**Background**

Beginners and families want a small flying camera that goes into a bag and survives clumsy flying. We need a foldable mini camera quadcopter for toy and electronics shops. The hand controller, rotor guards and bag already exist and are not part of this job.

**Goals**

- Show live pictures on a phone: one view steerable in flight from the horizon to straight down, one fixed view ahead, one fixed view below.
- Warn of obstacles on all four sides from 0.5 m. Shops also sell the aircraft without this function, so the user must be able to add or remove it without tools.
- Fly for 0.18 h (about 11 minutes) on one 3.7 V charge, at about 17 W in hover.
- Weigh 123 g ready to fly. It carries nothing but its own cameras.
- Let the user change the battery by hand and recharge it from a 5 V micro-USB lead.

**Constraints**

- Ready to fly, over the turning rotors: at most 330 mm wide, 300 mm long and 85 mm high.
- Folded: at most 160 x 120 x 85 mm.
- Standing on a flat floor, the steerable camera must not touch it at any angle.
- The existing guards clip by hand on a round edge 18.8 mm across, with a locating notch 4.6 mm wide, at the outer end of each arm.
- A fall of 1 m onto a hard floor, ready to fly, must not break the frame.
- All rotors must stop when one is caught. Toy safety rules apply (EN 71-1, EN IEC 62115).
- Use is indoors and outdoors in calm, dry weather.
- Volume is 100,000 a year. The aim is a factory cost of 16 US dollars, battery included.

**Design reasoning**

**Lifting it on 17 W**

I start with the air, because 17 W in hover is little. Four rotors that lift 35 g each carry 140 g. With a radius of 60 mm, each needs about 1.2 W in ideal hover. Halving the diameter doubles that. So I want rotors as large as the folded aircraft allows.

Cost decides the motor. A brushless motor needs a three-phase controller, four times over. An 8 x 20 mm coreless brushed motor needs one transistor and a diode. It turns at 45,000 rpm unloaded and gives 4.7 mN·m stalled, at 6 A. A 120 mm rotor takes an estimated 3.6 mN·m in hover at 6,100 rpm. Driven directly, that is 6 x 3.6 / 4.7 = 4.6 A per motor, close to stall. Through 45 : 11 teeth at 90 %, the motor sees 3.6 / (4.09 x 0.9) = 1.0 mN·m and takes 1.3 A. At full power motor and rotor balance near 7,500 rpm and 5.5 mN·m, and the rotor lifts about 53 g. That makes 212 g in all.

The motor lies along the arm, and its nylon pinion drives an acetal crown wheel in the pod. This keeps the arm slim and puts the motor under three cooling slots. The 1.95 mm steel shaft runs in two brass bushes, one in each half of the arm. The wheel has 0.2 mm of end play. At rest it sits on the lower bush; thrust lifts it to the upper one. The inner ends of its teeth are 0.12 mm longer, so that they stay in mesh there.

A 1,000 mAh cell holds 3.7 Wh, and 3.7 / 17 = 0.22 h. The 0.18 h asked for uses about 83 % of it.

**Two arms on each side, one above the other**

Arms of 73.5 mm in front and 70.5 mm behind, folded toward each other on one level, need 144 mm between their pivots before the pods are counted. That breaks the 160 mm limit. So the front arms sit high, the rear arms low, and they fold past each other with pivots only 60.5 mm apart. The levels differ by 25.2 mm. The rear hub's cap then passes about half a millimetre under the front pivot's seat. The eye's 0.2 mm play, over its 13.6 mm width, could lift the hub 1 mm, so the play must shrink unless the ring proves to hold it level. The rear arms fold first.

The rear arm's length is bounded on both sides. Shorter, and its rotor, which passes 3 mm from the round shoulder, would strike it. Longer, and the folded pod would run into the camera's yoke, which is already its stop.

One-piece rotors, laid along the folded arms, would stick out 60 mm past their shafts in front and behind, and make the aircraft about 200 mm long. So each rotor has two blades on free posts. Spin flings them out, and they give way when they strike something. They are polypropylene, which bends where ABS would crack.

Each arm's root is an eye on a hollow 5.6 mm post of the lower body. A boss of the top shell enters the post, and one screw through it ties the shells together and traps the arm. A tooth on the eye clicks past a leaf of the top shell. I estimate its hold at 75 mN·m in front and 65 behind, against 5.5 mN·m of rotor reaction. A rubber ring takes up the play and keeps the arm folded. The motor leads leave through the back half of the eye, into a slack loop of which folding winds up about 10 mm.

Each arm is symmetrical about its length, so one mould serves left and right.

**Three views and a module that comes off**

A true gimbal needs two or three motors. The brief asks for one movement, so one 1.7 g servo tilts the housing through 90 degrees between two cheeks. A 7 g camera with its weight 10 mm off the axis needs 0.7 mN·m; the servo gives 5 steadily and 15 at stall. The servo is held in the cheek by two springy acetal prongs. I set them to slip at about 20 mN·m, and lugs on the trunnions stop the housing, so a landing on the camera spares the gears. The leads leave through a hollow trunnion. The two fixed cameras sit in the nose and the belly.

The obstacle module sits on the crown, where it sees all round. Four infrared emitters look outward, and one receiver stands in a dome. Two pegs and four pins hold the module, so it pulls off by hand.

**Battery, boards and wires**

The battery slides in from the tail between rails. A hatch would need a separate door; here the belly cover's own tongue is the latch. The flight board lies above on two screws, with keyed plugs for motors and signals. The video board is separate and bought complete. Battery current passes 15 A contacts: hover takes 4.5 A and full power 8.3 A. The heavy cell lies behind the middle, to balance camera and yoke in front.

**Making and building it**

At 100,000 a year, every plastic piece is injection moulded. The shells are ABS with walls of about 0.95 mm and draft on their faces, and take thread-forming screws directly. Nose piece and dome are tinted polycarbonate. The bushes are turned.

The arms are built first, with the hub pressed on while an anvil still reaches the shaft's lower end. Camera yoke, belly cover and nose go on the lower body while it is open, so that their leads can be laid. Then come the boards, the rings and the arms. The top shell closes everything, from below, with five screws. For service, the same five screws free the arms.

**Check against the brief**

Five things hold up release: the buyer's word on the mass, the costing, and a stronger fold, a clip for the folded blades and the charging socket with its charger, which the model that follows doesn't have yet.

- Mass, 123 g: missed. Bought parts, without screws and rings, make 49 g; with mouldings, boards and screws I estimate 141 g. Full thrust is then 1.5 times the weight, and less as the cell empties. The 18 g over are a fifth of all mouldings, boards and screws, and the walls are thin already: will the buyer take 141 g and whatever a stronger fold adds?
- 0.18 h at 17 W: holds on paper at 140 g, with 0.22 h; to be reckoned again with the stronger fold's mass, then tested.
- Ready to fly: met, at 300 x 263 x 75 mm of 330 x 300 x 85.
- Folded: length and height met, at 141 and 75 mm of 160 and 85. Width, 120 mm: missed. The pods span 76 mm, but the blades, swung back as folding needs, span 2 x 74 = 148 mm. With the blades trailed further back by hand I expect about 105 mm, but nothing holds them there; a clip must, and is then to be tested.
- Views: directions met; the tilting camera covers level to straight down, and two are fixed. The live link to the phone is to be tested.
- Camera off the floor: met, open or folded, by 16.5 - 14.9 = 1.6 mm looking straight down, and about 1 mm at the lugs' stop 2 degrees beyond; a carpet will touch it. The rear feet are 8.85 mm long, level with the front legs. Feet of 3.5 mm would end 5.35 mm higher: folded, the aircraft would then stand nose down, and a camera that looks down would touch the floor.
- Obstacles from 0.5 m: to be tested. Removal by hand: met, as no screw holds it; the pegs' grip after many changes is to be tested.
- Battery change by hand: met; the latch lets go at 4 to 5 N. Micro-USB: the battery's side has the window, but socket and charger aren't in the model yet and must be added. The battery comes out to charge. The charger is to give only 0.3 A, so that takes about four hours.
- Guards: met as drawn; all four arms carry the 18.8 mm edge and 4.6 mm notch. The clip's fit is to be tried.
- Fall of 1 m: missed until the fold is stronger, and then to be tested. Ten times the weight on one front leg is 14 N, or 1.0 N·m at the fold, the joint I worry about most. Stopping a 1 m fall at that load takes about 100 mm, more than the aircraft's height, so the fold must be reckoned for the real, higher load and strengthened to suit, though not downward, where the folded rear hub passes. The detent leaf's life also needs a folding test.
- Caught rotor: the controller stops all four when one motor draws over half its stalled current for 0.3 s; to be tested, as are the toy safety rules. The limit follows the voltage, 3 A at 3.7 V and 1.5 A at half of it: there a stalled motor draws only 6 / 2 = 3 A, which a fixed limit of 3 A would miss. A free rotor that starts at 3 A stays over the limit for an estimated 1.2 kg·mm² x 580 rad/s / 7.7 mN·m = 90 ms, so a delay of 0.1 s would be too tight. So that this doesn't rest on firmware alone, comparators on the motor currents, with the same limit and delay, cut the common supply through a transistor of their own and keep it off until the aircraft is switched off.
- Calm, dry weather: to be tested in flight. The vents are open and the motors unsealed, so it must stay out of the rain.
- Cost, 16 dollars: not costed; parts, moulds and assembly must be priced before release. Brushed motors, one tilt servo, shared arm moulds and the moulded latch serve it.

design.py (build123d, millimetres) builds the pieces and their assembly, and ends with product, the parts list, where each made piece names the folder of its shop programs. Its other words: bodies: what moves as one, the first standing still; joins: how the copies of a body hold; joints: a tree, each at 0 in the pose drawn; after: joints that move first; holds_by: the pair that keeps a setting, or hand, or load; lifted: off the floor for this move; stops: copies that meet at the end of a range; couples: gears, screws, belts and cables; followers: pushed along until they touch; cables: drawn only; order: each copy with the way it comes from, and how far; show: about six seconds of the product at work; comes_out: pulls right out; limbs: a latch, tab or flap that bends as part of its piece; yearly: how many are made in a year; spec: the ratings, loads, sizes and flows of such a product; drives: what moves each axis; tools: tool points with their payload; balances: it walks, flies, swims or balances. Part 1 of 3:

FILE: design.py
"""Folding camera quadcopter with geared brushed drives, a tilting camera and a plug-on obstacle module."""
import math
from functools import cache

from build123d import *


# The hull's sizes are given level, nose toward -y, with z = 0 at the tips of the front legs.
WALL = 0.95
DRAFT = 1.0
BOARD_T = 0.8

# Screws: cross-recess tapping screws for plastics
SMALL_SCREW, SMALL_PILOT, SMALL_CLEAR, SMALL_HEAD, SMALL_BOSS = 1.4, 1.1, 1.6, 3.0, 3.2
BODY_SCREW, BODY_PILOT, BODY_CLEAR, BODY_HEAD, BODY_BOSS = 1.7, 1.35, 1.9, 3.5, 4.0

# Arms: x runs from the fold to the rotor, z = 0 is the motor's axis. sweep is the open arm's angle behind abeam;
# fold ends with the pod against the hull; neck is the underside of the root; the top climbs over ramp and the underside drops over step to belly.
FRONT = dict(pivot=(29, -31), level=40, length=73.5, sweep=-34, fold=124.4, neck=-3.8, ramp=(17, 24), step=(13, 19), belly=-5.0, screw=28)
REAR = dict(pivot=(29, 29.5), level=14.8, length=70.5, sweep=36.5, fold=-127.1, neck=-0.6, ramp=(19, 26), step=(26, 31), belly=-3.7, screw=35)
ARM_HALF, NECK_HALF, ARM_TOP, ARM_RIM, ARM_ROUND = 5.3, 4.4, 6.5, -5.0, 2.2
EYE_R, EYE_H, EYE_PLAY = 6.8, 6.8, 0.2
POD_R, POD_TOP, POD_ROUND = 9.5, 9.6, 3.0
LUG_SHIFT, LUG_TOP, LUG_NOTCH, LUG_LIP = 2.3, 1.6, (4.6, 3.8), 0.7  # the crescent that a rotor guard clips on
VENT, VENT_PITCH, VENT_FIRST = (4.2, 1.8), 6.2, 13.5
EAR_AT, EAR_TOP = (9, 6.1), 0.8  # screw ears, from the rotor's axis
LEG_SCREW = (9.75, 27)  # radius and angle of two more screws outboard of a front leg
LEG_D, LEG_TIP, LEG_SHIFT = 11, 5.2, 1.8
FOOT_D, FOOT_H = 6, REAR["level"] + ARM_RIM - WALL  # under the rear pods, down to the level of the front legs' tips
ROOT_GAIN = (1.3, 0.4)  # the neck's walls are so much thicker at the eye and at the ramp
WAY_H, WINDOW_H = 4.4, 2  # the leads' way round the eye's hub, and their window in the whole back half of its wall
RING_BORE, RING_CORD, RING_SQUEEZE, GROOVE_D = 5.5, 1.5, 0.35, 9.3  # friction ring under each root: it takes up the eye's play and keeps the arm folded
GROOVE_DEEP = RING_CORD - RING_SQUEEZE - EYE_PLAY
POST_D, POST_PLAY, POST_H, POST_WEB = 5.6, 0.15, EYE_PLAY + EYE_H + 0.02, 3.3  # hollow pivot post on the lower body, and the seat of its screw
SPIGOT_D, KEEPER_R = 3.5, 3.7  # the top shell's boss enters the post, and its ribs keep the eye down
STOP_R, STOP_H, STOP_HALF = 6.1, 2.4, 35  # sector on the eye that meets a rib in the shoulder when the arm is open
# Detent: a tooth on the back of the eye clicks past a leaf that hangs in the shoulder, and the leaf's flank holds the arm at its stop until a hand folds it
TOOTH_R, TOOTH_LAND, TOOTH_H, TOOTH_FLANK = 7.65, 0.5, 1.5, 60
LEAF_R, LEAF_AT, LEAF_LAND, LEAF_FLANKS = 7.15, 6.6, 0.5, (35, 30)  # its face, its angle from the tooth, and its flanks against folding and opening
LEAF_TIP, FRONT_LEAF, REAR_LEAF = 1.5, (-3.9, 4.2, 1.15, 0), (-2.3, 4.0, 2.3, 4)  # its tip's thickness; its root's ends and thickness, and the depth of a web that ties it to the boss

# Rotor drive
MOTOR_D, MOTOR_L, MOTOR_SHAFT, MOTOR_SHAFT_L, MOTOR_FACE = 8, 20, 1.0, 5, 9.4
MOTOR_PAD, MOTOR_PAD_AT, OUTLETS = (6, 4, 1.5), 14.5, (20, 25, 28)  # foam under the motor and slots for its cooling air, from the rotor's axis
MODULE, PINION_TEETH, CROWN_TEETH, PINION_SHIFT, BACKLASH, ROOT_PLAY = 0.3, 11, 45, 0.2, 0.1, 0.13
CRADLES = [(9.4, 11), (22.3, 23.4)]  # from the rotor's axis
RATIO = CROWN_TEETH / PINION_TEETH
PINION_L, PINION_AT, PINION_BORE = 3.4, 8.6, MOTOR_SHAFT - 0.05
CROWN_FACE, CROWN_HUB, CROWN_BACK = (6.6, 7.5), (-2.0, 4.0), 3.3
CROWN_REACH = (0.12, -0.05)  # beyond a standard tooth: longer at the inner end, to stay in mesh when thrust lifts the wheel, and shorter at the outer, to keep a land
SHAFT_D, SHAFT_L, SHAFT_TOP, SHAFT_SEAT, SHAFT_CHAMFER = 1.95, 17, 11.8, 1.87, 0.15
BUSH_BORE, BUSH_D, BUSH_SEAT, BUSH_L, BUSH_FLANGE, BUSH_LEAD = 2.0, 3.55, 3.5, 2.3, (4.4, 0.5), (0.15, 0.3)
END_PLAY = 0.2  # the wheel rests on the lower bush with its teeth clear of the pinion; thrust lifts it to the upper one, where it runs
BUSH_Z = (CROWN_HUB[1] + END_PLAY + BUSH_FLANGE[1], CROWN_HUB[0] - BUSH_FLANGE[1])

# Rotor
HUB_L, HUB_W, HUB_T, HUB_Z, HUB_STEM = 19, 7.2, 1.4, 13.3, (4.2, 4.9)
HUB_SINK = 8  # floor of the pod's recess round the stem
BLADE_AT, BLADE_POST, BLADE_EYE, BLADE_PLAY = 5.8, 2.4, 2.6, 0.2
CAP_T, CAP_Z = 2.6, HUB_Z + BLADE_EYE + BLADE_PLAY
BLADE_L, BLADE_ROOT, BLADE_HEEL = 54, (5.8, 10), 3.9
BLADE_PLAN = [(BLADE_HEEL, 2), (BLADE_HEEL, -4.0, 1), (9.5, -7.2, 7), (BLADE_L, -3.2, 1.8), (BLADE_L, 3.3, 1.8), (9.5, 8.4, 8), (2.3, 3.4, 2), (2.3, 2)]
# distance from the pivot, middle of the chord across and up, chord, pitch angle; at rest a blade hangs lower by the play of its eye
BLADE_ROWS = [(1, 0.6, -0.1, 18, 18), (10, 0.6, -0.4, 18, 17), (19, 0.5, -0.7, 16, 17.5), (28, 0.4, -1.1, 14, 17.5), (37, 0.3, -1.5, 12, 16), (46, 0.2, -2.1, 10, 14), (55, 0, -2.8, 8, 12)]
BLADE_CAMBER, BLADE_T, BLADE_EDGE = 0.8, 1.0, 0.6

# Hull
HULL_HALF, HULL_FRONT, HULL_TAIL, HULL_BOTTOM = 19.2, -31, 51, 8
FRONT_SEAM = FRONT["level"] + FRONT["neck"] + EYE_H + EYE_PLAY
REAR_SEAM = REAR["level"] + REAR["neck"] + EYE_H + EYE_PLAY
WAIST_SEAM = 33
SEAM = [(60, REAR_SEAM), (17, REAR_SEAM), (12, WAIST_SEAM), (-3, WAIST_SEAM), (-10, FRONT_SEAM), (-90, FRONT_SEAM)]  # y, z of the joint between the shells
DECK_ROWS = [(HULL_TAIL, 37.6), (21, 38.6), (19.5, 37.2), (-3, 37.6), (-10, 46), (-14, 46)]  # y, height at the edge
CROWN_Z = 51.5
# y, half width and height of the edge, half width and height of the crown, lean of the flank, round of the crown's edge
SPINE_ROWS = [(50.3, 3.2, 42.6, 1.6, 43.2, 0.1, 1.5), (48, 6.2, 43.2, 3, 44.6, 0.2, 4), (41, 9.2, 43.3, 3.6, 45.6, 0.25, 8), (24, 12.4, 44.4, 4.8, 48, 0.25, 10),
              (11, 15.3, 45.4, 5.5, 49.8, 0.25, 10), (-5, 16, 47.2, 6, 51.2, 0.2, 10), (-13, 14, 49, 7.6, CROWN_Z, 0.1, 4), (-37, 14, 49, 7.6, CROWN_Z, 0.025, 4),
              (-41.5, 18, 47.4, 7, CROWN_Z, 0.025, 4), (-56, 13.1, 47.4, 6, 51, 0.025, 3), (-70, 8.4, 47.6, 5, 49.6, 0.025, 2)]
NOSE_PLAN = [(14.1, -28), (14.1, -37), (18.1, -41.5), (8.5, -70)]
CHIN_Z = 27.5
NOSE_UNDER = [(-20, CHIN_Z), (-43.5, CHIN_Z), (-51, 35.3), (-70, 40.2), (-76, 41.8)]  # y, z
NOSE_TIP, NOSE_EAR, NOSE_LENS_Z = -73.5, (7.1, 8.5), 44.2
SHOULDER_R = 7.5
FRONT_SHOULDER, FRONT_SHOULDER_TOP = [(12, -29.8), (12, -1.5)], 47.2  # where its flanks meet the hull
REAR_SHOULDER, REAR_SHOULDER_TOP = [(15, 16.6), (15, 42)], 31
DISH_D, DISH_DEEP = 8.6, 0.5
GILLS = (-20, -24.3)
SHOULDER_BLEND = 2  # between a front shoulder and the nose's flank
SLOT_END = 23.4  # a folded arm lies just outside this

# Inside the hull
BELLY_Z, BAY_ROOF, BAY_HALF = 6, 20, 14.25
RAIL_DEEP, BAY_STOP, BAY_STOP_DEEP = 3, (11.2, 12.2), 8.4  # the rails that guide the battery, and two ribs that stop it
BELLY_SCREWS = [(16, 45), (16, -8)]
BELLY_CAMERA = (0, -26.3)
NOSE_SCREW, NOSE_SCREW_Z = (0, -43.5), 42  # it is driven through the yoke, behind the camera
CHIN_SCREW = (8, -37)
ROOF_WINDOWS = [(-13.5, 13.5, -18.5, -3), (-13.5, 13.5, 0, 15), (-9, 9, 17.5, 25), (-13.5, 13.5, 21.5, 28), (10.3, 13.5, 30.5, 47), (-13.5, -10.3, 30.5, 47)]
LEAD_NOTCH = (-9.5, 9.5)  # camera leads and the servo's plug, from the yoke into the hull
FLIGHT_BOARD, FLIGHT_Z = (-15, 15, -25, 21), 27
FLIGHT_HOLES = [(12, 18), (-12, -22)]
MOTOR_PLUGS = [(11.3, -15.5, 180), (-11.3, -15.5, 180), (4.2, 18.4, 0), (-4.2, 18.4, 0)]  # x, y, turn
SIGNAL_PLUGS = dict(servo=(-3.5, -22, 0), lamps=(4, -17.1, 0), sensor=(-4, -17.1, 0), wifi=(-11.8, 11.5, 90))
MOTOR_PLUG, SIGNAL_PLUG, SIGNAL_PITCH = (6.2, 4, 8), (6.8, 3.2, 5.7), 1.25
AERIAL_AT, BAROMETER_AT, BAROMETER_FOAM = (-13, -2.6), (10.6, 11), (6, 4)
BUTTON_AT, BUTTON_D, BUTTON_SLEEVE, BUTTON_GRIP, BUTTON_TRAVEL = (0, -4), 4.4, 47.5, 3, 0.25
SWITCH_H, PLUNGER_D = 9.5, 3.5
WIFI_AT, WIFI, TAPE_T = (0, 37), (24, 18), 0.8
LATCH_HALF, LATCH_ROOT, LATCH_T, LATCH_HOOK, LATCH_PLAY, LATCH_SWING = 7.5, 34, (2.1, 1.5), 1.2, 0.4, 5.4  # it lets go at 4 to 5 N
LATCH_BEAM, RUNNER = 5, (9, 10, 12.6)  # the cross beam at its root, and the battery's runners, which widen to carry it

# Battery
PACK_HALF, PACK_Y, PACK_Z, PACK_SEAM = 14, (-19.2, 50), (8.2, 19.8), 14
PACK_NOSE_R, GRIP_L, GRIP_RIBS = 2, 7.5, 3  # two ribbed cheeks stand out at the tail for finger and thumb, and guard the latch
CELL, CELL_Y = (25, 50, 8), -1.2
THERMISTOR, THERMISTOR_AT, THERMISTOR_LEADS = (3.6, 5, 0.5), (-8.75, 3), [(-9.5, -4.6), (-8, -4.6)]
PACK_BOARD, PACK_BOARD_Z = (-12.6, 12.6, -18, -3.2), 11
PACK_PINS = [(0, -16), (0, -5.2)]
CONTACT_X, CONTACT_PITCH, CONTACT_Z, CONTACT_LEAD_Y, CONTACT_T = 7, 3.6, 13.8, -22.7, 0.8
CONTACT_Y = PACK_Y[0] - 0.3  # the battery stops short of the contacts' block
USB_Y, CELL_LEADS = -10.6, [(5.6, -6.2), (9.6, -6.2)]

# Camera
TILT_AT, TILT = (0, -62, 16.5), 55  # its axis, and how far it is set to look down
CAMERA_PLAN = [(16.6, -8, 4), (16.6, 14.2, 3.6), (12, 15.9, 5)]
CAMERA_BACK, CAMERA_FACE, CAMERA_HOOD = -12.5, 8.5, 15
COLLAR_D, COLLAR_END, COLLAR_STEP = 15.6, 19, (14.6, 17.8)
TRUNNION_D, TRUNNION_BORE, TRUNNION_END = 7.4, 5.0, 20.6
LENS_AT, LENS_D, LENS_L, IMAGER = (0, 3.5), 4.4, 5, (5, 2.5)
CAMERA_SCREWS = [(-9.5, -3.4), (-8, 10.6)]
SERVO_X, SERVO_Y, SERVO_HALF, SERVO_EAR, SERVO_NOSE = (-2, 12), (-3.1, 10.4), 3.1, 9, 14.5
SPLINE_D, SPLINE_L, SPLINE_TEETH, SPLINE_DEPTH = 3, 3, 15, 0.2  # the servo's spline
COUPLING_D, PRONGS, PRONG_SLIT = 4.6, (18.4, 26), 2
CLUTCH_X, CLUTCH_R, CLUTCH_RIDGE = (24, 25.4), 1.8, 0.3  # the cheek's rib, its bore, and the ridges that lie in its notches
TILT_LUG, TILT_OVERRUN = (1.6, 5.2), 0.2  # width and reach of the stop lug on each trunnion, and its room beyond the servo's range
YOKE_MOUTH = 13  # half width of its open back, against the hull
YOKE_SCREWS = [(23.4, -56.8), (-23.4, -56.8), (0, -36)]
CHEEK_R, CHEEK_IN, CHEEK_OUT, PANEL_OUT, CHEEK_BACK, CHEEK_BEVEL = 8.5, 19.3, 26.4, 29, -53, 1.7
CHEEK_SLOT = (26, 1.8)  # its place across, and its width
YOKE_PLAN = [(16.6, HULL_FRONT - 0.2), (16.6, -44.8), (24.9, -53.1), (PANEL_OUT, -53.5), (PANEL_OUT, -72), (CHEEK_IN, -72), (CHEEK_IN, -52.9), (13.8, -47.5)]

# Obstacle module, about its own middle
SENSOR_AT = (0, -27.2, 64)
SENSOR_HALF, SENSOR_H, SENSOR_L, SENSOR_TAPER = 13, 13.6, 31, (4.5, 1.6)
PORT_D, PORT_BORE, PORT_L, PORT_MOUTH = 5.4, 3.1, 3, 3.8
DOME_D, DOME_H, DOME_RING, DOME_SINK = 5.3, 4, (7.2, 0.4), 0.3
RECEIVER_Z, RECEIVER_PITCH, SLEEVE_BORE = 4.4, 1.27, 4.1  # the receiver's flange, and the sleeve that screens it from the emitters
PEDESTAL, PEDESTAL_RIBS = (15, 23), (-8, -5.8)
SENSOR_BOARD, SENSOR_BOARD_TOP = (-9, 9, -11.5, 11.5), -0.25
SENSOR_SCREWS = [(4.3, 8.3), (-4.3, -8.3)]
SENSOR_PEGS, PEG_D, PEG_L = [(-4.3, 8.3), (4.3, -8.3)], 2.5, 3.2
PEG_PLAY, CRUSH, CRUSH_L = 0.3, 0.04, 1.2  # each peg is gripped by three short, sharp ribs in a wider hole
EMITTER_AT = (9.3, 11.8)  # the emitters' flanges, across and along
HEADER_Y, HEADER_PITCH, SOCKET_H = 4.4, 2, 5.5


def lean(height, angle=DRAFT):
    return abs(height) * math.tan(math.radians(angle))


def both(half):
    """An outline from its half at +x."""
    return [*half, *[(-p[0], *p[1:]) for p in reversed(half)]]


def pair(*points):
    return [(s * p[0], *p[1:]) for p in points for s in (1, -1)]


def flip(points, side):
    return [(side * p[0], *p[1:]) for p in points]


def with_mirror(part):
    return [part, part.mirror(Plane.YZ)]


def rect(x0, x1, y0, y1, r=0):
    return [(x0, y0, r), (x1, y0, r), (x1, y1, r), (x0, y1, r)]


def outline(points, inset=0.0):
    """The sketch through corners (x, y) or (x, y, radius), drawn in by inset."""
    at = [Vector(p[0], p[1]) for p in points]
    turn = math.copysign(1, sum(a.cross(b).Z for a, b in zip(at, at[1:] + at[:1])))
    corners = []
    for k, point in enumerate(points):
        u, v = (at[k] - at[k - 1]).normalized(), (at[(k + 1) % len(at)] - at[k]).normalized()
        corner = at[k] + Vector(-u.Y - v.Y, u.X + v.X) * (turn * inset / (1 + u.dot(v)))
        if len(point) > 2 and point[2]:
            r, half = max(point[2] - math.copysign(1, u.cross(v).Z * turn) * inset, 0.2), math.acos(u.dot(v)) / 2
            corners.append((corner - u * r * math.tan(half), corner + (v - u).normalized() * (r / math.cos(half) - r), corner + v * r * math.tan(half)))
        else:
            corners.append((corner,))
    edges = []
    for this, following in zip(corners, corners[1:] + corners[:1]):
        edges += [Edge.make_three_point_arc(*this)] if len(this) == 3 else []
        edges += [Edge.make_line(this[-1], following[0])] if (this[-1] - following[0]).length > 1e-5 else []
    return Face(Wire(edges))


def lobe(roots, centre, r):
    """Two flanks from the roots, tangent to a round end."""
    (ax, ay), (bx, by) = roots
    a, b = (math.atan2(centre[1] - y, centre[0] - x) + s * math.asin(r / math.dist((x, y), centre)) for (x, y), s in zip(roots, (-1, 1)))
    run = ((bx - ax) * math.sin(b) - (by - ay) * math.cos(b)) / math.sin(b - a)
    return [roots[0], (ax + run * math.cos(a), ay + run * math.sin(a), r), roots[1]]


def rib(a, b, width):
    """A rib with round ends, from a to b."""
    u = (Vector(b) - Vector(a)).normalized() * width / 2
    n = Vector(-u.Y, u.X)
    return [(p.X, p.Y, width / 2) for p in (Vector(a) - u - n, Vector(b) + u - n, Vector(b) + u + n, Vector(a) - u + n)]


def height(line, x):
    (x0, z0), (x1, z1) = next((a, b) for a, b in zip(line, line[1:]) if min(a[0], b[0]) <= x <= max(a[0], b[0]))
    return z0 + (z1 - z0) * (x - x0) / (x1 - x0)


def polar(centre, r, angle):
    return centre[0] + r * math.cos(math.radians(angle)), centre[1] + r * math.sin(math.radians(angle))


def pad(points, z0, z1, mode=Mode.ADD, inset=0.0, draft=DRAFT, on=Plane.XY, edge=0):
    """A drafted pad, rib or pocket: its outline at z0, narrower at z1, where edge rounds it."""
    solid = Solid.make_loft([(on.offset(z) * outline(points, inset + lean(z - z0, draft))).outer_wire() for z in (z0, z1)], ruled=True)
    if edge:
        solid = solid.fillet(edge, solid.faces().sort_by(Axis(on.origin, on.z_dir))[-1 if z1 > z0 else 0].edges())
    add(solid, mode=mode)


def boss(places, d, z0, z1, mode=Mode.ADD, draft=0.6, on=Plane.XY, tip=None):
    """Round bosses or holes: diameter d at z0, narrower at z1."""
    r0, r1 = d / 2, tip / 2 if tip else d / 2 - lean(z1 - z0, draft)
    planes = [Plane(on.from_local_coords((p[0], p[1], z0)), on.x_dir, on.z_dir * math.copysign(1, z1 - z0)) for p in places]
    add([Solid.make_cone(r0, r1, abs(z1 - z0), plane) if r0 != r1 else Solid.make_cylinder(r0, abs(z1 - z0), plane) for plane in planes], mode=mode)


def slanted_cone(start, end, mode=Mode.ADD):
    """Between two level circles, each given by its x, z and diameter."""
    add(Solid.make_loft([Wire.make_circle(d / 2, Plane((x, 0, z))) for x, z, d in (start, end)], ruled=True), mode=mode)


def hole(places, d, z0, z1, draft=0, on=Plane.XY, tip=None):
    boss(places, d, z0, z1, Mode.SUBTRACT, draft, on, tip)


def seat(places, d, z0, z1, mode=Mode.SUBTRACT):
    """A bore with a lead-in at its mouth."""
    boss(places, d, z0, z1, mode, draft=0)
    boss(places, d + 0.3, z0, z0 + math.copysign(0.3, z1 - z0), mode, tip=d)


def pocket(points, z0, z1, **words):
    pad(points, z0, z1, Mode.SUBTRACT, **words)


def across(profile, mode, on=Plane.YZ, span=(-60, 60), inset=0.0):
    """A side profile, carried straight across."""
    extrude(on.offset(span[0]) * outline(profile, inset), span[1] - span[0], on.z_dir, mode=mode)


def under(line, z=-20):
    return [*line, (line[-1][0], z), (line[0][0], z)]


ORIGIN = [(0, 0)]


def arm_line(arm, drop=0.0):
    """x, z of the joint between an arm and its cover, or of the cover's underside."""
    neck, (x0, x1) = arm["neck"] + WALL - drop, arm["step"]
    return [(-10, neck), (x0 - 0.3 * drop, neck), (x1 - 0.3 * drop, arm["belly"] - drop), (arm["length"] - 18, ARM_RIM - drop), (arm["length"] + 15, ARM_RIM - drop)]


@cache
def arm_skin(front, inset=0.0, gain=(0, 0)):
    arm = FRONT if front else REAR
    length, neck_top = arm["length"], arm["neck"] + EYE_H
    rows = [(3, NECK_HALF, neck_top), (arm["ramp"][0], NECK_HALF, neck_top), (arm["ramp"][1], ARM_HALF, ARM_TOP), (length - 4, ARM_HALF, ARM_TOP)]
    with BuildPart() as skin:
        sections = []
        for (x, half, top), more in zip(rows, (*gain, 0, 0)):
            half, top = half - more, top - more
            sections.append(Plane.YZ.offset(x) * outline(both([(half + lean(4), ARM_RIM - 4), (half - lean(top - ARM_RIM), top, ARM_ROUND)]), inset))
        loft(sections, ruled=True)
        r = POD_R - inset
        with BuildSketch(Plane.XZ.shift_origin((length, 0, 0))):
            add(outline([(0, ARM_RIM - 2), (r + lean(2), ARM_RIM - 2), (r - lean(POD_TOP - inset - ARM_RIM), POD_TOP - inset, POD_ROUND - inset), (0, POD_TOP - inset)]))
        revolve(axis=Axis((length, 0, 0), (0, 0, 1)))
    return skin.part


def end_plane(y, z, tilt):
    """A cross section's plane at y, leaning forward above z by tilt."""
    return Plane((0, y + z * math.tan(math.radians(tilt)), 0), (1, 0, 0), (0, -1, -math.tan(math.radians(tilt))))


@cache
def top_skin(inset=0.0):
    low = 17 if inset else 19
    with BuildPart() as skin:
        sections = []
        for k, (y, top) in enumerate(DECK_ROWS):
            edge = HULL_HALF - lean(top - 2.2 - REAR_SEAM)
            plane = Plane.XZ.offset(-y - (0.5 * inset if top > 40 else 0) + inset * (k in (1, 2)) * -0.4) if k else end_plane(y - inset, REAR_SEAM, DRAFT)
            sections.append(plane * outline(both([(HULL_HALF + lean(REAR_SEAM - low), low), (edge, top - 2.2), (edge - 2, top), (6, top + 1)]), inset))
        loft(sections, ruled=True)
        sections = []
        for k, (y, edge, edge_z, flat, crown, flank, r) in enumerate(SPINE_ROWS):
            low = 34 if inset else 36.5
            points = both([(edge + flank * (edge_z - low), low), (edge, edge_z), (flat, crown, r)])
            shift = {0: -1.1, 1: -0.5, 7: -0.5, 8: -0.5, len(SPINE_ROWS) - 1: -0.5}.get(k, 0) * inset
            sections.append((Plane.XZ.offset(-y - shift) if k else end_plane(y + shift, 38, 3)) * outline(points, 1.1 * inset))
        loft(sections, ruled=True)
        for side in (1, -1):
            pad(flip(lobe(FRONT_SHOULDER, FRONT["pivot"], SHOULDER_R + lean(8)), side), FRONT_SEAM - 8 - inset, FRONT_SHOULDER_TOP - 1.5 * inset, inset=inset, edge=2 - inset)
            pad(flip(lobe(REAR_SHOULDER, REAR["pivot"], SHOULDER_R), side), REAR_SEAM - 0.5 - inset, REAR_SHOULDER_TOP - 1.5 * inset, inset=inset, edge=2.5 - inset)
    return skin.part


def blade_point(row, across_chord, lift=0.0):
    u, v, z, chord, pitch = row
    rise = BLADE_CAMBER * (1 - across_chord**2) + lift
    return Vector(u, v + across_chord * chord / 2, z + across_chord * chord / 2 * math.tan(math.radians(pitch)) + rise)


@cache
def make_blade_a():
    """Turns anticlockwise seen from above."""
    width, reach = BLADE_ROOT
    with BuildPart() as blade:
        sections = []
        for row in BLADE_ROWS:
            top, bottom = ([blade_point(row, t, s * (BLADE_EDGE if t else BLADE_T) / 2) for t in (-1, 0, 1)] for s in (1, -1))
            sections.append(Face(Wire([Edge.make_three_point_arc(*top), Edge.make_line(top[2], bottom[2]), Edge.make_three_point_arc(*bottom[::-1]), Edge.make_line(bottom[0], top[0])])))
        loft(sections)
        pad(BLADE_PLAN, -6, 6, Mode.INTERSECT, draft=0)
        tip = [(reach - 3.2, -width / 2, 6), (reach + 0.7, 0, 1.4), (reach - 3.2, width / 2, 6)]
        pad([(-width / 2, -width / 2, width / 2), *tip, (-width / 2, width / 2, width / 2)], 0, BLADE_EYE, edge=0.3)
        pad([(BLADE_HEEL - 0.1, -width / 2), *tip, (BLADE_HEEL - 0.1, width / 2)], 0.2, -0.9, inset=0.1)
        hole(ORIGIN, BLADE_POST + BLADE_PLAY, -1, BLADE_EYE + 1)
    return blade.part


@cache
def make_blade_b():
    with BuildPart() as blade:
        add(make_blade_a().mirror(Plane.XZ))
    return blade.part


@cache
def yoke_skin(side, inset=0.0):
    """The half of the yoke above (1) or below (-1) the tilt axis."""
    _, y, z = TILT_AT
    high = CHIN_Z if side > 0 else z - CHEEK_R + 1
    cheek = z + side * CHEEK_R
    profile = [(-20, z - side * 7), (-20, high), (-47.5, high), (CHEEK_BACK, cheek), (y - CHEEK_R, cheek, CHEEK_R), (y - CHEEK_R, z - side * 7)]
    rows = both([(CHEEK_OUT - 0.25 * inset, 0), (PANEL_OUT + 1 - 0.25 * inset, CHEEK_BEVEL)])
    with BuildPart() as skin:
        pad(both(YOKE_PLAN), z - side * 2 * inset, z + side * 12, inset=inset)
        loft([Plane.YZ.offset(x) * outline(profile, inset + less) for x, less in sorted(rows)], ruled=True, mode=Mode.INTERSECT)
    return skin.part


@cache
def camera_skin(front, inset=0.0):
    """z is the line of sight, y is up; the halves meet at z = 0."""
    with BuildPart() as skin:
        if front:
            pad(both(CAMERA_PLAN), -inset, CAMERA_FACE - inset if inset else CAMERA_HOOD, inset=inset)
        else:
            pad(both(CAMERA_PLAN), inset, CAMERA_BACK + inset, inset=inset, edge=3.4 - inset)
        with BuildPart():
            boss(ORIGIN, COLLAR_STEP[0] - 2 * inset, -20, 20, draft=0, on=Plane.YZ)
            if not inset:
                boss(ORIGIN, COLLAR_D, -COLLAR_STEP[1], COLLAR_STEP[1], draft=0, on=Plane.YZ)
            pad(rect(inset - COLLAR_END, COLLAR_END - inset, -9, 9), -inset if front else inset, 9 if front else -9, Mode.INTERSECT)
    return skin.part


@cache
def sensor_skin(inset=0.0):
    r, end = SENSOR_H / 2, SENSOR_L / 2
    section = rect(-SENSOR_HALF, SENSOR_HALF, -r, r, r - 0.3)
    with BuildPart() as skin:
        loft([Plane.XZ.offset(-y) * outline(section, inset + less) for y, less in ((-end - 1, 0), (end - SENSOR_TAPER[0], 0), (end, SENSOR_TAPER[1]))], ruled=True)
        front, back = 1.5 * inset - end, end - inset - 0.1
        across([(front, 0), (front + lean(8), 8), (back - lean(8), 8), (back, 0), (back - lean(8), -8), (front + lean(8), -8)], Mode.INTERSECT)
    return skin.part


def arm_ears(arm):
    return [(arm["length"] - EAR_AT[0], s * EAR_AT[1]) for s in (1, -1)]


def leg_screws(arm):
    return [polar((arm["length"], 0), LEG_SCREW[0], s * LEG_SCREW[1]) for s in (1, -1) if arm is FRONT]


def arm_screw_seat(arm):
    return height(arm_line(arm), arm["screw"]) + 0.2


def motor_cradles(arm, half, z0, z1):
    for near, far in CRADLES:
        pad(rect(arm["length"] - far, arm["length"] - near, -half, half), z0, z1)
    hole(ORIGIN, MOTOR_D - 0.06, arm["length"] - MOTOR_FACE - MOTOR_L, arm["length"] - MOTOR_FACE, on=Plane.YZ)


def arm_shell(arm):
    length, low = arm["length"], arm["neck"]
    top, pod, roof = low + EYE_H, [(length, 0)], ARM_TOP - WALL + 0.1
    with BuildPart() as shell:
        add(arm_skin(arm is FRONT))
        boss([(length + LUG_SHIFT, 0)], 2 * POD_R - 0.2, ARM_RIM - 1, LUG_TOP, draft=DRAFT)
        for x, deep in ((POD_R + 0.1, LUG_NOTCH[1] - LUG_LIP), (POD_R + 1.2, LUG_NOTCH[1])):
            pocket(rect(length + x, length + POD_R + 4, -LUG_NOTCH[0] / 2, LUG_NOTCH[0] / 2), LUG_TOP + 1, LUG_TOP - deep)
        boss(arm_ears(arm), 4.2, ARM_RIM - 1, ARM_RIM + 2, draft=DRAFT)
        boss(arm_ears(arm), SMALL_BOSS, ARM_RIM, EAR_TOP, draft=DRAFT)
        across(under(arm_line(arm)), Mode.SUBTRACT, Plane.XZ)
        boss(ORIGIN, 2 * EYE_R, low, top, draft=DRAFT)
        add(arm_skin(arm is FRONT, WALL, ROOT_GAIN), mode=Mode.SUBTRACT)
        # the eye: a hub on the post, a way round it for the leads, their window, the detent's tooth and the stop sector
        hole(ORIGIN, 2 * (EYE_R - WALL), low, low + WAY_H, draft=DRAFT)
        pocket(rect(-EYE_R - 1, 0, -EYE_R - 1, EYE_R + 1), low - 1, low + WINDOW_H)
        boss(ORIGIN, RING_BORE + 2 * RING_CORD - 0.3, top - 0.5, low)
        hole(ORIGIN, POST_D + POST_PLAY, low, top, draft=0.6)
        hole(ORIGIN, POST_D + POST_PLAY + 0.6, low, low + 0.3, tip=POST_D)
        foot = EYE_R - 0.5
        half = TOOTH_LAND / 2 + (TOOTH_R - foot) / math.tan(math.radians(TOOTH_FLANK))
        pad([(-foot, half), (-TOOTH_R, TOOTH_LAND / 2, 0.2), (-TOOTH_R, -TOOTH_LAND / 2, 0.2), (-foot, -half)], low + WINDOW_H, low + WINDOW_H + TOOTH_H)
        with BuildPart():
            pad([(0, 0), *[polar((0, 0), 2 * STOP_R, s * STOP_HALF) for s in (-1, 1)]], top, top + STOP_H, draft=0.6)
            boss(ORIGIN, 2 * STOP_R, top, top + STOP_H, Mode.INTERSECT)
            hole(ORIGIN, 2 * KEEPER_R + 0.5, top + STOP_H, top, draft=0.6)
        # motor stops and cradles
        for x in (length - MOTOR_FACE + 0.02, length - MOTOR_FACE - MOTOR_L - WALL - 0.3):
            pad(rect(x, x + WALL, -4.5, 4.5), roof, 2.4)
        motor_cradles(arm, 4.5, roof, 2.2)
        # upper bearing seat
        flange = BUSH_Z[0]
        boss(pod, 7.2, POD_TOP - 0.5, flange)
        hole(pod, HUB_STEM[0] + 1, POD_TOP, HUB_SINK)
        seat(pod, BUSH_SEAT, flange, flange + BUSH_L + 0.2)
        hole(pod, BUSH_BORE + 0.5, flange, POD_TOP)
        for k in range(3):
            x = length - VENT_FIRST - k * VENT_PITCH
            pocket(rect(x - VENT[0] / 2, x + VENT[0] / 2, -VENT[1] / 2, VENT[1] / 2, 0.5), ARM_TOP + 0.5, ARM_TOP - WALL - 0.2)
        boss([(arm["screw"], 0)], SMALL_BOSS, roof, arm_screw_seat(arm) + WALL)
        hole([(arm["screw"], 0)], SMALL_PILOT, arm_screw_seat(arm), arm_screw_seat(arm) + 6)
        if arm is FRONT:
            with BuildPart():
                boss(leg_screws(arm), SMALL_BOSS + 0.3, POD_TOP, ARM_RIM)
                add(arm_skin(True, WALL / 2), mode=Mode.INTERSECT)
        hole(arm_ears(arm) + leg_screws(arm), SMALL_PILOT, ARM_RIM, ARM_RIM + 4.7)
    return shell.part


def arm_cover(arm):
    length, pod, floor = arm["length"], [(arm["length"], 0)], ARM_RIM - WALL
    side = [(EYE_R + 0.1, NECK_HALF), (arm["ramp"][0], NECK_HALF), (arm["ramp"][1], ARM_HALF), (length, ARM_HALF)]
    flange, screw = BUSH_Z[1], arm_screw_seat(arm)
    with BuildPart() as cover:
        pad([*side, *[(x, -y) for x, y in reversed(side)]], 2, -8, draft=0)
        boss(pod, 2 * POD_R, 2, -8, draft=0)
        boss([(length + LUG_SHIFT, 0)], 2 * POD_R - 0.2, 2, -8, draft=0)
        boss(arm_ears(arm), 4.2, 2, -8, draft=0)
        across([*arm_line(arm), *reversed(arm_line(arm, WALL))], Mode.INTERSECT, Plane.XZ)
        # air outlets, pilot ring, cradles, lower bearing seat and screw cup
        for x in OUTLETS:
            pocket(rib((length - x, -2.4), (length - x, 2.4), 1.5), -8, 0, draft=0)
        boss(pod, 2 * (POD_R - WALL - 0.08), ARM_RIM, ARM_RIM + 1.2)
        hole(pod, 2 * (POD_R - 2 * WALL - 0.08), ARM_RIM + 2, ARM_RIM)
        if arm is FRONT:
            hole(leg_screws(arm), SMALL_BOSS + 0.3, ARM_RIM + 2, ARM_RIM)
        motor_cradles(arm, ARM_HALF - WALL - 0.15, ARM_RIM - 0.1, -2.2)
        boss(pod, BUSH_SEAT + 2.2, ARM_RIM, flange)
        boss([(arm["screw"], 0)], SMALL_HEAD + 2 * WALL, screw - 0.7, screw + WALL)
        if arm is FRONT:
            slanted_cone((length + LEG_SHIFT, floor, LEG_D), (length, -arm["level"], LEG_TIP))
            # the leg is cored round the bearing's tube, and ribs carry its load out to the rim
            slanted_cone((length + 4.6, ARM_RIM + 0.1, 3.3), (length + 3.5, -22, 1.2), Mode.SUBTRACT)
            hole([(length + 2, s * 3.35) for s in (1, -1)], 2.1, ARM_RIM + 0.1, -11, tip=1.4)
            for angle in (95, 150, -150, -95):
                pad(rib(polar(pod[0], 2.6, angle), polar(pod[0], 7.7, angle), 1), ARM_RIM - 0.1, ARM_RIM + 1.1)
            hole(pod, 3.2, flange, -24, tip=2.4)
            hole(pod, 2.8, -arm["level"], -25.5, tip=2.3)
        else:
            boss(pod, FOOT_D, floor, floor - FOOT_H, tip=LEG_TIP)
            hole(pod, 3.2, flange, floor - FOOT_H + WALL, tip=3)
        seat(pod, BUSH_SEAT, flange, flange - BUSH_L - 0.2)
        hole([(arm["screw"], 0)], SMALL_HEAD, screw - 3, screw)
        hole([(arm["screw"], 0), *arm_ears(arm), *leg_screws(arm)], SMALL_CLEAR, -8, 0)
    return cover.part


@cache
def make_front_arm():
    return arm_shell(FRONT)


@cache
def make_rear_arm():
    return arm_shell(REAR)


@cache
def make_front_arm_cover():
    return arm_cover(FRONT)


@cache
def make_rear_arm_cover():
    return arm_cover(REAR)


def pinion_half_angle(r):
    """Half the angle that a pinion tooth fills at radius r."""
    pressure, pitch = math.radians(20), MODULE * PINION_TEETH / 2
    here = math.acos(min(pitch * math.cos(pressure) / r, 1))
    return MODULE * (math.pi / 2 + 2 * PINION_SHIFT * math.tan(pressure)) / (2 * pitch) + math.tan(pressure) - pressure - math.tan(here) + here


@cache
def make_pinion():
    """Its bore is the press fit that the motor's maker asks for."""
    pitch = MODULE * PINION_TEETH / 2
    root, base, tip = pitch + MODULE * (PINION_SHIFT - 1) - CROWN_REACH[0] - ROOT_PLAY, pitch * math.cos(math.radians(20)), pitch + MODULE * (PINION_SHIFT + 1)
    with BuildPart() as pinion:
        with BuildSketch():
            with BuildLine():
                for k in range(PINION_TEETH):
                    at, step = 360 * k / PINION_TEETH, 360 / PINION_TEETH
                    up, down = ([polar((0, 0), r, at + s * math.degrees(pinion_half_angle(r))) for r in (root, base, (base + tip) / 2, tip)] for s in (-1, 1))
                    for flank in (up, down):
                        Line(*flank[:2])
                        ThreePointArc(*flank[1:])
                    Line(up[3], down[3])
                    Line(down[0], polar((0, 0), root, at + step - math.degrees(pinion_half_angle(root))))
            make_face()
        extrude(amount=PINION_L)
        seat(ORIGIN, PINION_BORE, 0, PINION_L)
    return pinion.part


@cache
def make_crown_wheel():
    """Its teeth hang down onto the pinion; z = 0 is the pinion's axis."""
    pitch = MODULE * PINION_TEETH / 2
    tip, root = pitch + MODULE * (PINION_SHIFT - 1), pitch + MODULE * (PINION_SHIFT + 1) + ROOT_PLAY
    (inner, outer), (low, high) = CROWN_FACE, CROWN_HUB
    with BuildPart() as wheel:
        with BuildSketch(Plane.XZ):
            Polygon((0, low), (1.9, low), (2, 2.4), (inner - 0.1, 2.4), (inner - 0.1, root), (outer + 0.1, root), (outer + 0.1, CROWN_BACK), (2, CROWN_BACK), (2, high), (0, high), align=None)
        revolve(axis=Axis.Z)
        sections = []
        for r, reach in zip(CROWN_FACE, CROWN_REACH):
            rolling = r / RATIO
            slope = math.tan(math.acos(pitch * math.cos(math.radians(20)) / rolling))
            half = math.pi * r / CROWN_TEETH - rolling * pinion_half_angle(rolling) - BACKLASH / 2
            sections.append((Plane.YZ.offset(r) * outline(both([(half + (z - rolling) * slope, z) for z in (tip - reach, root + 0.02)]))).outer_wire())
        with PolarLocations(0, CROWN_TEETH):
            add(Solid.make_loft(sections, ruled=True))
        seat(ORIGIN, SHAFT_SEAT, low, high)
    return wheel.part


@cache
def make_rotor_shaft():
    """Its two knurls, for wheel and hub, stay under the bushes' bore and are drawn plain"""
    with BuildPart() as shaft:
        Cylinder(SHAFT_D / 2, SHAFT_L, align=(Align.CENTER, Align.CENTER, Align.MIN))
        chamfer(shaft.edges().filter_by(GeomType.CIRCLE), SHAFT_CHAMFER)
    return shaft.part


@cache
def make_bush():
    """The flange bears on z = 0; the seat's knurl is drawn plain"""
    with BuildPart() as bush:
        with BuildSketch(Plane.XZ):
            r, (flange, thick) = BUSH_D / 2, BUSH_FLANGE
            Polygon((BUSH_BORE / 2, -thick), (flange / 2, -thick), (flange / 2, 0), (r, 0), (r, BUSH_L - BUSH_LEAD[1]), (r - BUSH_LEAD[0], BUSH_L), (BUSH_BORE / 2, BUSH_L), align=None)
        revolve(axis=Axis.Z)
    return bush.part


HUB_PLAN = rect(-HUB_L / 2, HUB_L / 2, -HUB_W / 2, HUB_W / 2, HUB_W / 2)
HUB_SCREW_Z = CAP_Z + CAP_T - 1.4


@cache
def make_hub():
    with BuildPart() as hub:
        pad(HUB_PLAN, HUB_Z, HUB_Z - HUB_T)
        boss(ORIGIN, HUB_STEM[0], HUB_Z, HUB_Z - HUB_STEM[1])
        boss(ORIGIN, 3.4, HUB_Z, CAP_Z)
        boss(pair((BLADE_AT, 0)), BLADE_POST, HUB_Z, CAP_Z + 1.2, draft=0)
        chamfer(hub.edges().group_by(Axis.Z)[-1], 0.25)
        seat(ORIGIN, SHAFT_SEAT, HUB_Z - HUB_STEM[1], SHAFT_TOP)
        hole(ORIGIN, SMALL_PILOT, CAP_Z, SHAFT_TOP)
    return hub.part


@cache
def make_hub_cap():
    """The blade posts key it to the hub, so that no torque reaches its screw."""
    with BuildPart() as cap:
        pad(HUB_PLAN, CAP_Z, CAP_Z + CAP_T, edge=0.4)
        hole(ORIGIN, 3.4, CAP_Z + CAP_T, HUB_SCREW_Z)
        hole(ORIGIN, SMALL_CLEAR, CAP_Z, HUB_SCREW_Z)
        hole(pair((BLADE_AT, 0)), BLADE_POST + 0.1, CAP_Z, CAP_Z + 1.4)
    return cap.part


def lobe_top(arm):
    """The face under an arm's eye."""
    return arm["level"] + arm["neck"] - EYE_PLAY


def nose_ears(z):
    """The round tips of the nose, from the seam up or down to z."""
    way = math.copysign(1, z - FRONT_SEAM)
    with BuildPart() as ears:
        for side in (1, -1):
            pad(flip(rect(*NOSE_EAR, NOSE_TIP - 1, -68), side), FRONT_SEAM, z + way)
        across([(-67, FRONT_SEAM - way), (-67, z), (NOSE_TIP, z, abs(z - FRONT_SEAM)), (NOSE_TIP, FRONT_SEAM - way)], Mode.INTERSECT)
    return ears.part


def on_sensor(points):
    return [(x + SENSOR_AT[0], y + SENSOR_AT[1]) for x, y in points]


SOCKET_Y, SOCKET_Z = SENSOR_AT[1] + HEADER_Y, CROWN_Z - 1.05 - SOCKET_H
BLEND_PLAN = [(13.4, -29.6), (13.4, -35), (14.05, -35), (14.05, -30.85, SHOULDER_BLEND), (17.6, -32.85), (17.9, -32.2)]


def leaf_plane(arm):
    """x is the way the tooth moves in folding, y is outward from the pivot, and z = 0 is the tooth's underside; for the front arm z points down."""
    turn = math.copysign(1, arm["fold"])
    along = polar((0, 0), 1, arm["sweep"] + 180 + turn * (LEAF_AT + 90))
    return Plane((*arm["pivot"], lobe_top(arm) + EYE_PLAY + WINDOW_H), (*along, 0), (0, 0, -turn))


def detent_leaf(arm, roof):
    """It narrows from the shoulder's roof to its tip, so that it bends evenly; it ends above the leads' window."""
    back, ahead, thick, tie = FRONT_LEAF if arm is FRONT else REAR_LEAF
    plane, lift = leaf_plane(arm), TOOTH_R - LEAF_R + 0.2
    hold, ramp = (lift / math.tan(math.radians(angle)) for angle in LEAF_FLANKS)
    sections = []
    tip = (0, LEAF_LAND, LEAF_TIP)
    for z, lead_in, (x0, x1, t) in ((0, 0.15, tip), (0.3, 0, tip), (TOOTH_H + 0.2, 0, tip), (roof - plane.origin.Z, 0, (back, ahead, thick))):
        points = [(x0, LEAF_R), (x1, LEAF_R), (x1 + ramp, LEAF_R + lift), (x1 + ramp, LEAF_R + t), (x0 - hold, LEAF_R + t), (x0 - hold, LEAF_R + lift)]
        sections.append((plane.offset(z * plane.z_dir.Z) * outline(points, lead_in - lean(z, 0.6))).outer_wire())
    add(Solid.make_loft(sections, ruled=True))
    if tie:
        pad([tuple(plane.from_local_coords(at))[:2] for at in ((-0.3, 1), (1.1, 1), (1.3, LEAF_R + 0.5), (-0.1, LEAF_R + 0.5))], roof, roof - tie, draft=0.6)


@cache
def make_top_shell():
    shoulders = ((FRONT, FRONT_SHOULDER_TOP), (REAR, REAR_SHOULDER_TOP))
    with BuildPart() as trim:
        pad([(13, -5.9), (27, -20.9), (25, -22.8), (13, -12)], FRONT_SHOULDER_TOP - 0.1, FRONT_SHOULDER_TOP + 0.7, draft=35)
        for y in GILLS:
            across([(13, 46.9), (13, 49.2), (14, 49.1), (19.8, 47.6), (20.2, 46.9)], Mode.ADD, Plane.XZ, (-y - 0.6, -y + 0.6))
        pad(BLEND_PLAN, FRONT_SEAM - 0.5, FRONT_SHOULDER_TOP - 2)
        pad([(11, -27), (11, -35), *BLEND_PLAN[2:5], (20, -29)], FRONT_SHOULDER_TOP - 2.1, FRONT_SHOULDER_TOP - 0.5, inset=0.06, draft=28)
        pad([(18.6, 21.4), (24.4, 23.6), (23.9, 25.6), (18.6, 26)], REAR_SHOULDER_TOP - 0.1, REAR_SHOULDER_TOP + 0.7, draft=35)
        pad([(13, 21.3), (16.6, 21.3), (14.6, 47), (11.8, 47)], 38, 39.6, draft=12)
    # screw bosses that enter the pivot posts, ribs that keep the eyes down, stop ribs and detent leaves
    with BuildPart() as posts:
        for arm, top in shoulders:
            at, keeper, roof = arm["pivot"], lobe_top(arm) + POST_H, top - 1.3
            opening, web = -math.copysign(1, arm["fold"]), lobe_top(arm) + POST_WEB + WALL
            boss([at], SPIGOT_D + 2 * lean(roof - keeper, 0.6), roof, web + 0.3)
            boss([at], SPIGOT_D - 0.1, web + 0.3, web, tip=SPIGOT_D - 0.7)
            for angle in (11, 90):
                pad([polar(at, KEEPER_R, arm["sweep"] + opening * (STOP_HALF + angle + a)) for a in (-8, 8, 172, 188)], keeper, roof, draft=-0.6)
            corners = [polar(at, r, arm["sweep"] + opening * (STOP_HALF + a)) for r, a in ((1.5, 0), (6.8, 0), (6.8, 19), (1.5, 70))]
            pad(corners, keeper + EYE_PLAY, roof, draft=-0.6)
            detent_leaf(arm, roof)
    with BuildPart() as shell:
        add(top_skin())
        add(with_mirror(trim.part))
        add(top_skin(WALL), mode=Mode.SUBTRACT)
        across(under(SEAM), Mode.SUBTRACT)
        with BuildPart():
            # nose screw, button sleeve and the obstacle module's seat
            boss([NOSE_SCREW], BODY_BOSS, CROWN_Z - 0.7, NOSE_SCREW_Z + WALL)
            boss([BUTTON_AT], BUTTON_D + 2.8, 50.3, BUTTON_SLEEVE)
            boss(on_sensor(SENSOR_PEGS), PEG_D + 2.3, CROWN_Z - 0.7, CROWN_Z - PEG_L - 0.4)
            pad(rect(-5.2, 5.2, SOCKET_Y - 2.2, SOCKET_Y + 2.2), CROWN_Z - 0.7, SOCKET_Z + 1.5)
            add([*with_mirror(posts.part), nose_ears(SPINE_ROWS[-1][2] + 0.2)])
        with BuildPart(mode=Mode.SUBTRACT):
            for arm, top in shoulders:
                web = lobe_top(arm) + POST_WEB + WALL
                boss(pair(arm["pivot"]), DISH_D, top, top - DISH_DEEP, tip=DISH_D - 1.6)
                boss(pair(arm["pivot"]), BODY_PILOT, web, min(web + 8, top - DISH_DEEP - 0.85), draft=0.7)
            for side in (1, -1):
                pad(flip(rect(15.3, 17.6, 19.7, 20.8, 0.4), side), 39.6, 35.5)
            boss([NOSE_SCREW], BODY_PILOT + 0.05, NOSE_SCREW_Z, CROWN_Z - WALL - 0.2)
            # the sleeve's funnel finds the button as the shell comes down
            boss([BUTTON_AT], BUTTON_D + 0.4, BUTTON_SLEEVE, 53)
            boss([BUTTON_AT], BUTTON_D + 1.8, BUTTON_SLEEVE, BUTTON_SLEEVE + 1.2, tip=BUTTON_D + 0.3)
            # the socket goes in from inside, under a slot for the module's pins
            pad(rect(-4.15, 4.15, SOCKET_Y - 1.15, SOCKET_Y + 1.15), SOCKET_Z + 1, SOCKET_Z + SOCKET_H, draft=0.6)
            pad(rect(-3.8, 3.8, SOCKET_Y - 0.8, SOCKET_Y + 0.8), CROWN_Z + 0.1, SOCKET_Z + SOCKET_H - 0.1, draft=8)
        for at in on_sensor(SENSOR_PEGS):
            grip = CROWN_Z - PEG_L + CRUSH_L
            with BuildSketch(Plane.XY.offset(CROWN_Z).shift_origin((*at, CROWN_Z))):
                Circle((PEG_D + PEG_PLAY) / 2)
                with PolarLocations(PEG_D / 2 - CRUSH, 3):
                    Polygon((-0.1, 0), (0.5, -0.45), (0.5, 0.45), align=None, mode=Mode.SUBTRACT)
                Circle(PEG_D / 2 - CRUSH)
            extrude(amount=-PEG_L - 0.5, mode=Mode.SUBTRACT)
            hole([at], PEG_D + PEG_PLAY + 0.4, CROWN_Z, grip + 0.5, tip=PEG_D + PEG_PLAY + 0.04)
            hole([at], PEG_D + PEG_PLAY + 0.04, grip + 0.5, grip, tip=PEG_D - 2 * CRUSH - 0.02)
    return shell.part


HULL_PLAN, HULL_DRAFT = rect(-HULL_HALF, HULL_HALF, HULL_FRONT, HULL_TAIL), 0.7

ROOT_BLOCK = [(13, -30.3), (SLOT_END, -36), (SLOT_END, -15), (18, -9.3), (13, -9.3)]
FRONT_LOBE, LOBE_T = rib((25, -29.3), FRONT["pivot"], 2 * EYE_R + 0.4), 1.4
REAR_WELL = [(19.1, 19.7), (25, 22.2), (25, 37), (19.1, 39.3)]  # the rear motors' leads rise in it
SIDE_VENTS, VENT_FLOOR = [[(y, 26.6), (y + 1.2, 26.6), (y + 5.4, 18), (y + 4.2, 18)] for y in (6.5, 9.6)], 18.55


@cache
def make_lower_body():
    front, rear = lobe_top(FRONT), lobe_top(REAR)
    with BuildPart() as shoulders:
        pad(ROOT_BLOCK, FRONT_SEAM, front - LOBE_T)
        pad(FRONT_LOBE, front, front - LOBE_T)
        pad(BLEND_PLAN, FRONT_SEAM, front - LOBE_T)
        hole([FRONT["pivot"]], 2 * TOOTH_R + 0.7, FRONT_SEAM + 1, front, draft=0.6)
        with BuildPart():
            pad(lobe(REAR_SHOULDER, REAR["pivot"], SHOULDER_R), REAR_SEAM, 7)
            pocket(lobe(REAR_SHOULDER, REAR["pivot"], SHOULDER_R), 6, rear - WALL, inset=1.2)
            across([(10, HULL_BOTTOM), (19, HULL_BOTTOM), (40, 12.2), (40, 0), (10, 0)], Mode.SUBTRACT, Plane.XZ)
            pocket(rect(SLOT_END, 45, 10, 50), REAR_SEAM + 1, rear, inset=-lean(8))
            pocket(REAR_WELL, REAR_SEAM + 1, rear)
            pocket(rect(0, 18.3, 10, 50), 30, 0, draft=0)
        # the ring's groove and the pivot post, which holds its arm until the top shell is on
        for arm in (FRONT, REAR):
            at, top = [arm["pivot"]], lobe_top(arm) + POST_H
            groove, seat_z = lobe_top(arm) - GROOVE_DEEP, lobe_top(arm) + POST_WEB
            boss(at, GROOVE_D + 2.6, lobe_top(arm) - 0.8, groove - WALL, tip=GROOVE_D + 0.6)
            hole(at, GROOVE_D, lobe_top(arm), groove)
            boss(at, POST_D + 2 * lean(GROOVE_DEEP + EYE_PLAY, 0.6), groove, top - 0.3)
            boss(at, POST_D - 2 * lean(EYE_H - 0.3, 0.6), top - 0.3, top, tip=POST_D - 0.75)
            hole(at, BODY_HEAD + 0.1, groove - WALL, seat_z, draft=0.6)
            hole(at, SPIGOT_D + 0.1, top, seat_z + WALL, draft=0.6)
            hole(at, BODY_CLEAR, seat_z, top)
    with BuildPart() as rooms:
        pad(both(NOSE_PLAN), FRONT_SEAM + 1, 20, inset=WALL - lean(1))
        pad(rect(-NOSE_EAR[0], NOSE_EAR[0], NOSE_TIP, -66), FRONT_SEAM + 1, 38, draft=0)
        across(under([(y + 0.4, z + 1.1) for y, z in NOSE_UNDER[:3]] + [(y, z + WALL) for y, z in NOSE_UNDER[3:]]), Mode.SUBTRACT)
        pad(HULL_PLAN, FRONT_SEAM + 1, REAR_SEAM, inset=WALL, draft=HULL_DRAFT)
        for side in (1, -1):
            pad(flip([(15, -12), (15, -30.1), (SLOT_END - 1.1, -34.1), (SLOT_END - 1.1, -15.4), (18.9, -12)], side), FRONT_SEAM + 1, front)
            pad(flip(rect(21.6, SLOT_END + 0.5, -37, -23.2), side), FRONT_SEAM + 1, front)
        # the battery's bay and its door
        pad(HULL_PLAN, HULL_BOTTOM, BAY_ROOF, inset=WALL + lean(FRONT_SEAM - HULL_BOTTOM, HULL_DRAFT), draft=HULL_DRAFT)
        pad(rect(-BAY_HALF - 0.3, BAY_HALF + 0.3, 45, 55), HULL_BOTTOM - 1, BAY_ROOF, draft=0.7)
    # the battery's rail from door to stop, screw posts behind it, the stop rib, and ribs that locate the top shell
    with BuildPart() as ribs:
        rail = [(BAY_HALF, PACK_Y[0]), (BAY_HALF + WALL, PACK_Y[0]), (BAY_HALF + WALL, 50), (BAY_HALF + 0.3, 50), (BAY_HALF, 48)]
        pad(rail, BAY_ROOF - RAIL_DEEP, BAY_ROOF + 0.5, draft=-0.6)
        for _, y in BELLY_SCREWS:
            pad(rect(BAY_HALF + 0.15, 18.3, y - 1.7, y + 1.7, 1.2), BAY_ROOF + 0.5, HULL_BOTTOM, draft=0.6)
        pad(rect(*BAY_STOP, HULL_FRONT + 1, PACK_Y[0] - lean(BAY_STOP_DEEP, 0.6)), BAY_ROOF - BAY_STOP_DEEP, BAY_ROOF + 0.5, draft=-0.6)
        pad(rect(VENT_FLOOR - 1.1, 18.4, 5.5, 14.1), REAR_SEAM - 0.3, 27.6, draft=0.6)
        pad(rect(16.6, 17.95, 2, 3.3), REAR_SEAM - 0.3, WAIST_SEAM + 1.5, draft=0.6)
        pad(rect(16.5, 18.6, 1.9, 3.4), REAR_SEAM - 0.3, WAIST_SEAM - 0.5, draft=0.6)
        pad([(18.1, 45), (18.1, 49.9), (13, 49.9), (13, 48.9), (17.1, 48.9), (17.1, 45)], REAR_SEAM - 0.3, REAR_SEAM + 1.5)
    with BuildPart() as body:
        pad(both(NOSE_PLAN), FRONT_SEAM, 20)
        across(under(NOSE_UNDER), Mode.SUBTRACT)
        pad(HULL_PLAN, FRONT_SEAM, HULL_BOTTOM, draft=HULL_DRAFT)
        add(with_mirror(shoulders.part))
        across(under(SEAM, 70), Mode.SUBTRACT)
        add(rooms.part, mode=Mode.SUBTRACT)
        with BuildPart():
            # the contacts' wall, posts for the flight board, and bosses for nose and yoke
            pad(rect(CONTACT_X - 6, BAY_STOP[1] - 0.1, CONTACT_Y - 2.15, CONTACT_Y - 1.05), BAY_ROOF + 0.5, CONTACT_Z - 2.2, draft=0.6)
            pocket(rect(CONTACT_X - 3.1, CONTACT_X + 3.1, CONTACT_Y - 3, CONTACT_Y), CONTACT_Z - 3, CONTACT_Z + 2)
            with BuildPart():
                boss([NOSE_SCREW], BODY_HEAD + 2.3, CHIN_Z, NOSE_SCREW_Z + WALL)
                across(under([(y, z + 0.5) for y, z in NOSE_UNDER]), Mode.SUBTRACT)
            boss(pair(*FLIGHT_HOLES), SMALL_BOSS + 0.2, REAR_SEAM - 0.3, FLIGHT_Z)
            boss(pair(CHIN_SCREW), BODY_BOSS, CHIN_Z + 0.5, CHIN_Z + 7)
            add([*with_mirror(ribs.part), nose_ears(NOSE_UNDER[3][1] + 0.1)])
        with BuildPart(mode=Mode.SUBTRACT):
            for side in (1, -1):
                for vent in SIDE_VENTS:
                    across(vent, Mode.ADD, span=(side * VENT_FLOOR, side * 19.5))
            # ways for the leads, and screw holes
            pad(rect(CONTACT_X - 3.3, CONTACT_X + 3.3, CONTACT_LEAD_Y - 1.5, CONTACT_LEAD_Y + 1, 0.5), REAR_SEAM + 0.5, BAY_ROOF - 0.5, draft=0)
            for window in ROOF_WINDOWS:
                pad(rect(*window, 1.5), REAR_SEAM + 0.5, BAY_ROOF - 0.5, draft=0)
            pad(rect(-10, 2, -29, -23, 1), REAR_SEAM + 0.5, BAY_ROOF - 0.5, draft=0)
            pad(rect(-5, 5, -39.5, -32, 1.5), CHIN_Z + 1.5, CHIN_Z - 0.5, draft=0)
            pad(rect(*LEAD_NOTCH, HULL_FRONT - 1, HULL_FRONT + 2.5), HULL_BOTTOM - 1, 18.8)
            for places, d, z0, z1 in ((pair(*BELLY_SCREWS), SMALL_PILOT, HULL_BOTTOM, HULL_BOTTOM + 5.5), (FLIGHT_HOLES, SMALL_PILOT, FLIGHT_Z, REAR_SEAM + 0.5), (pair(CHIN_SCREW), BODY_PILOT, CHIN_Z, CHIN_Z + 6),
                                      ([NOSE_SCREW], BODY_CLEAR, NOSE_SCREW_Z, FRONT_SEAM)):
                boss(places, d + 0.05, z0, z1)
            boss([NOSE_SCREW], BODY_HEAD + 0.2, CHIN_Z, NOSE_SCREW_Z)
    return body.part


BELLY_PLAN = rect(-18.7, 18.7, HULL_FRONT + 0.45, HULL_TAIL - 0.45, 1.5)
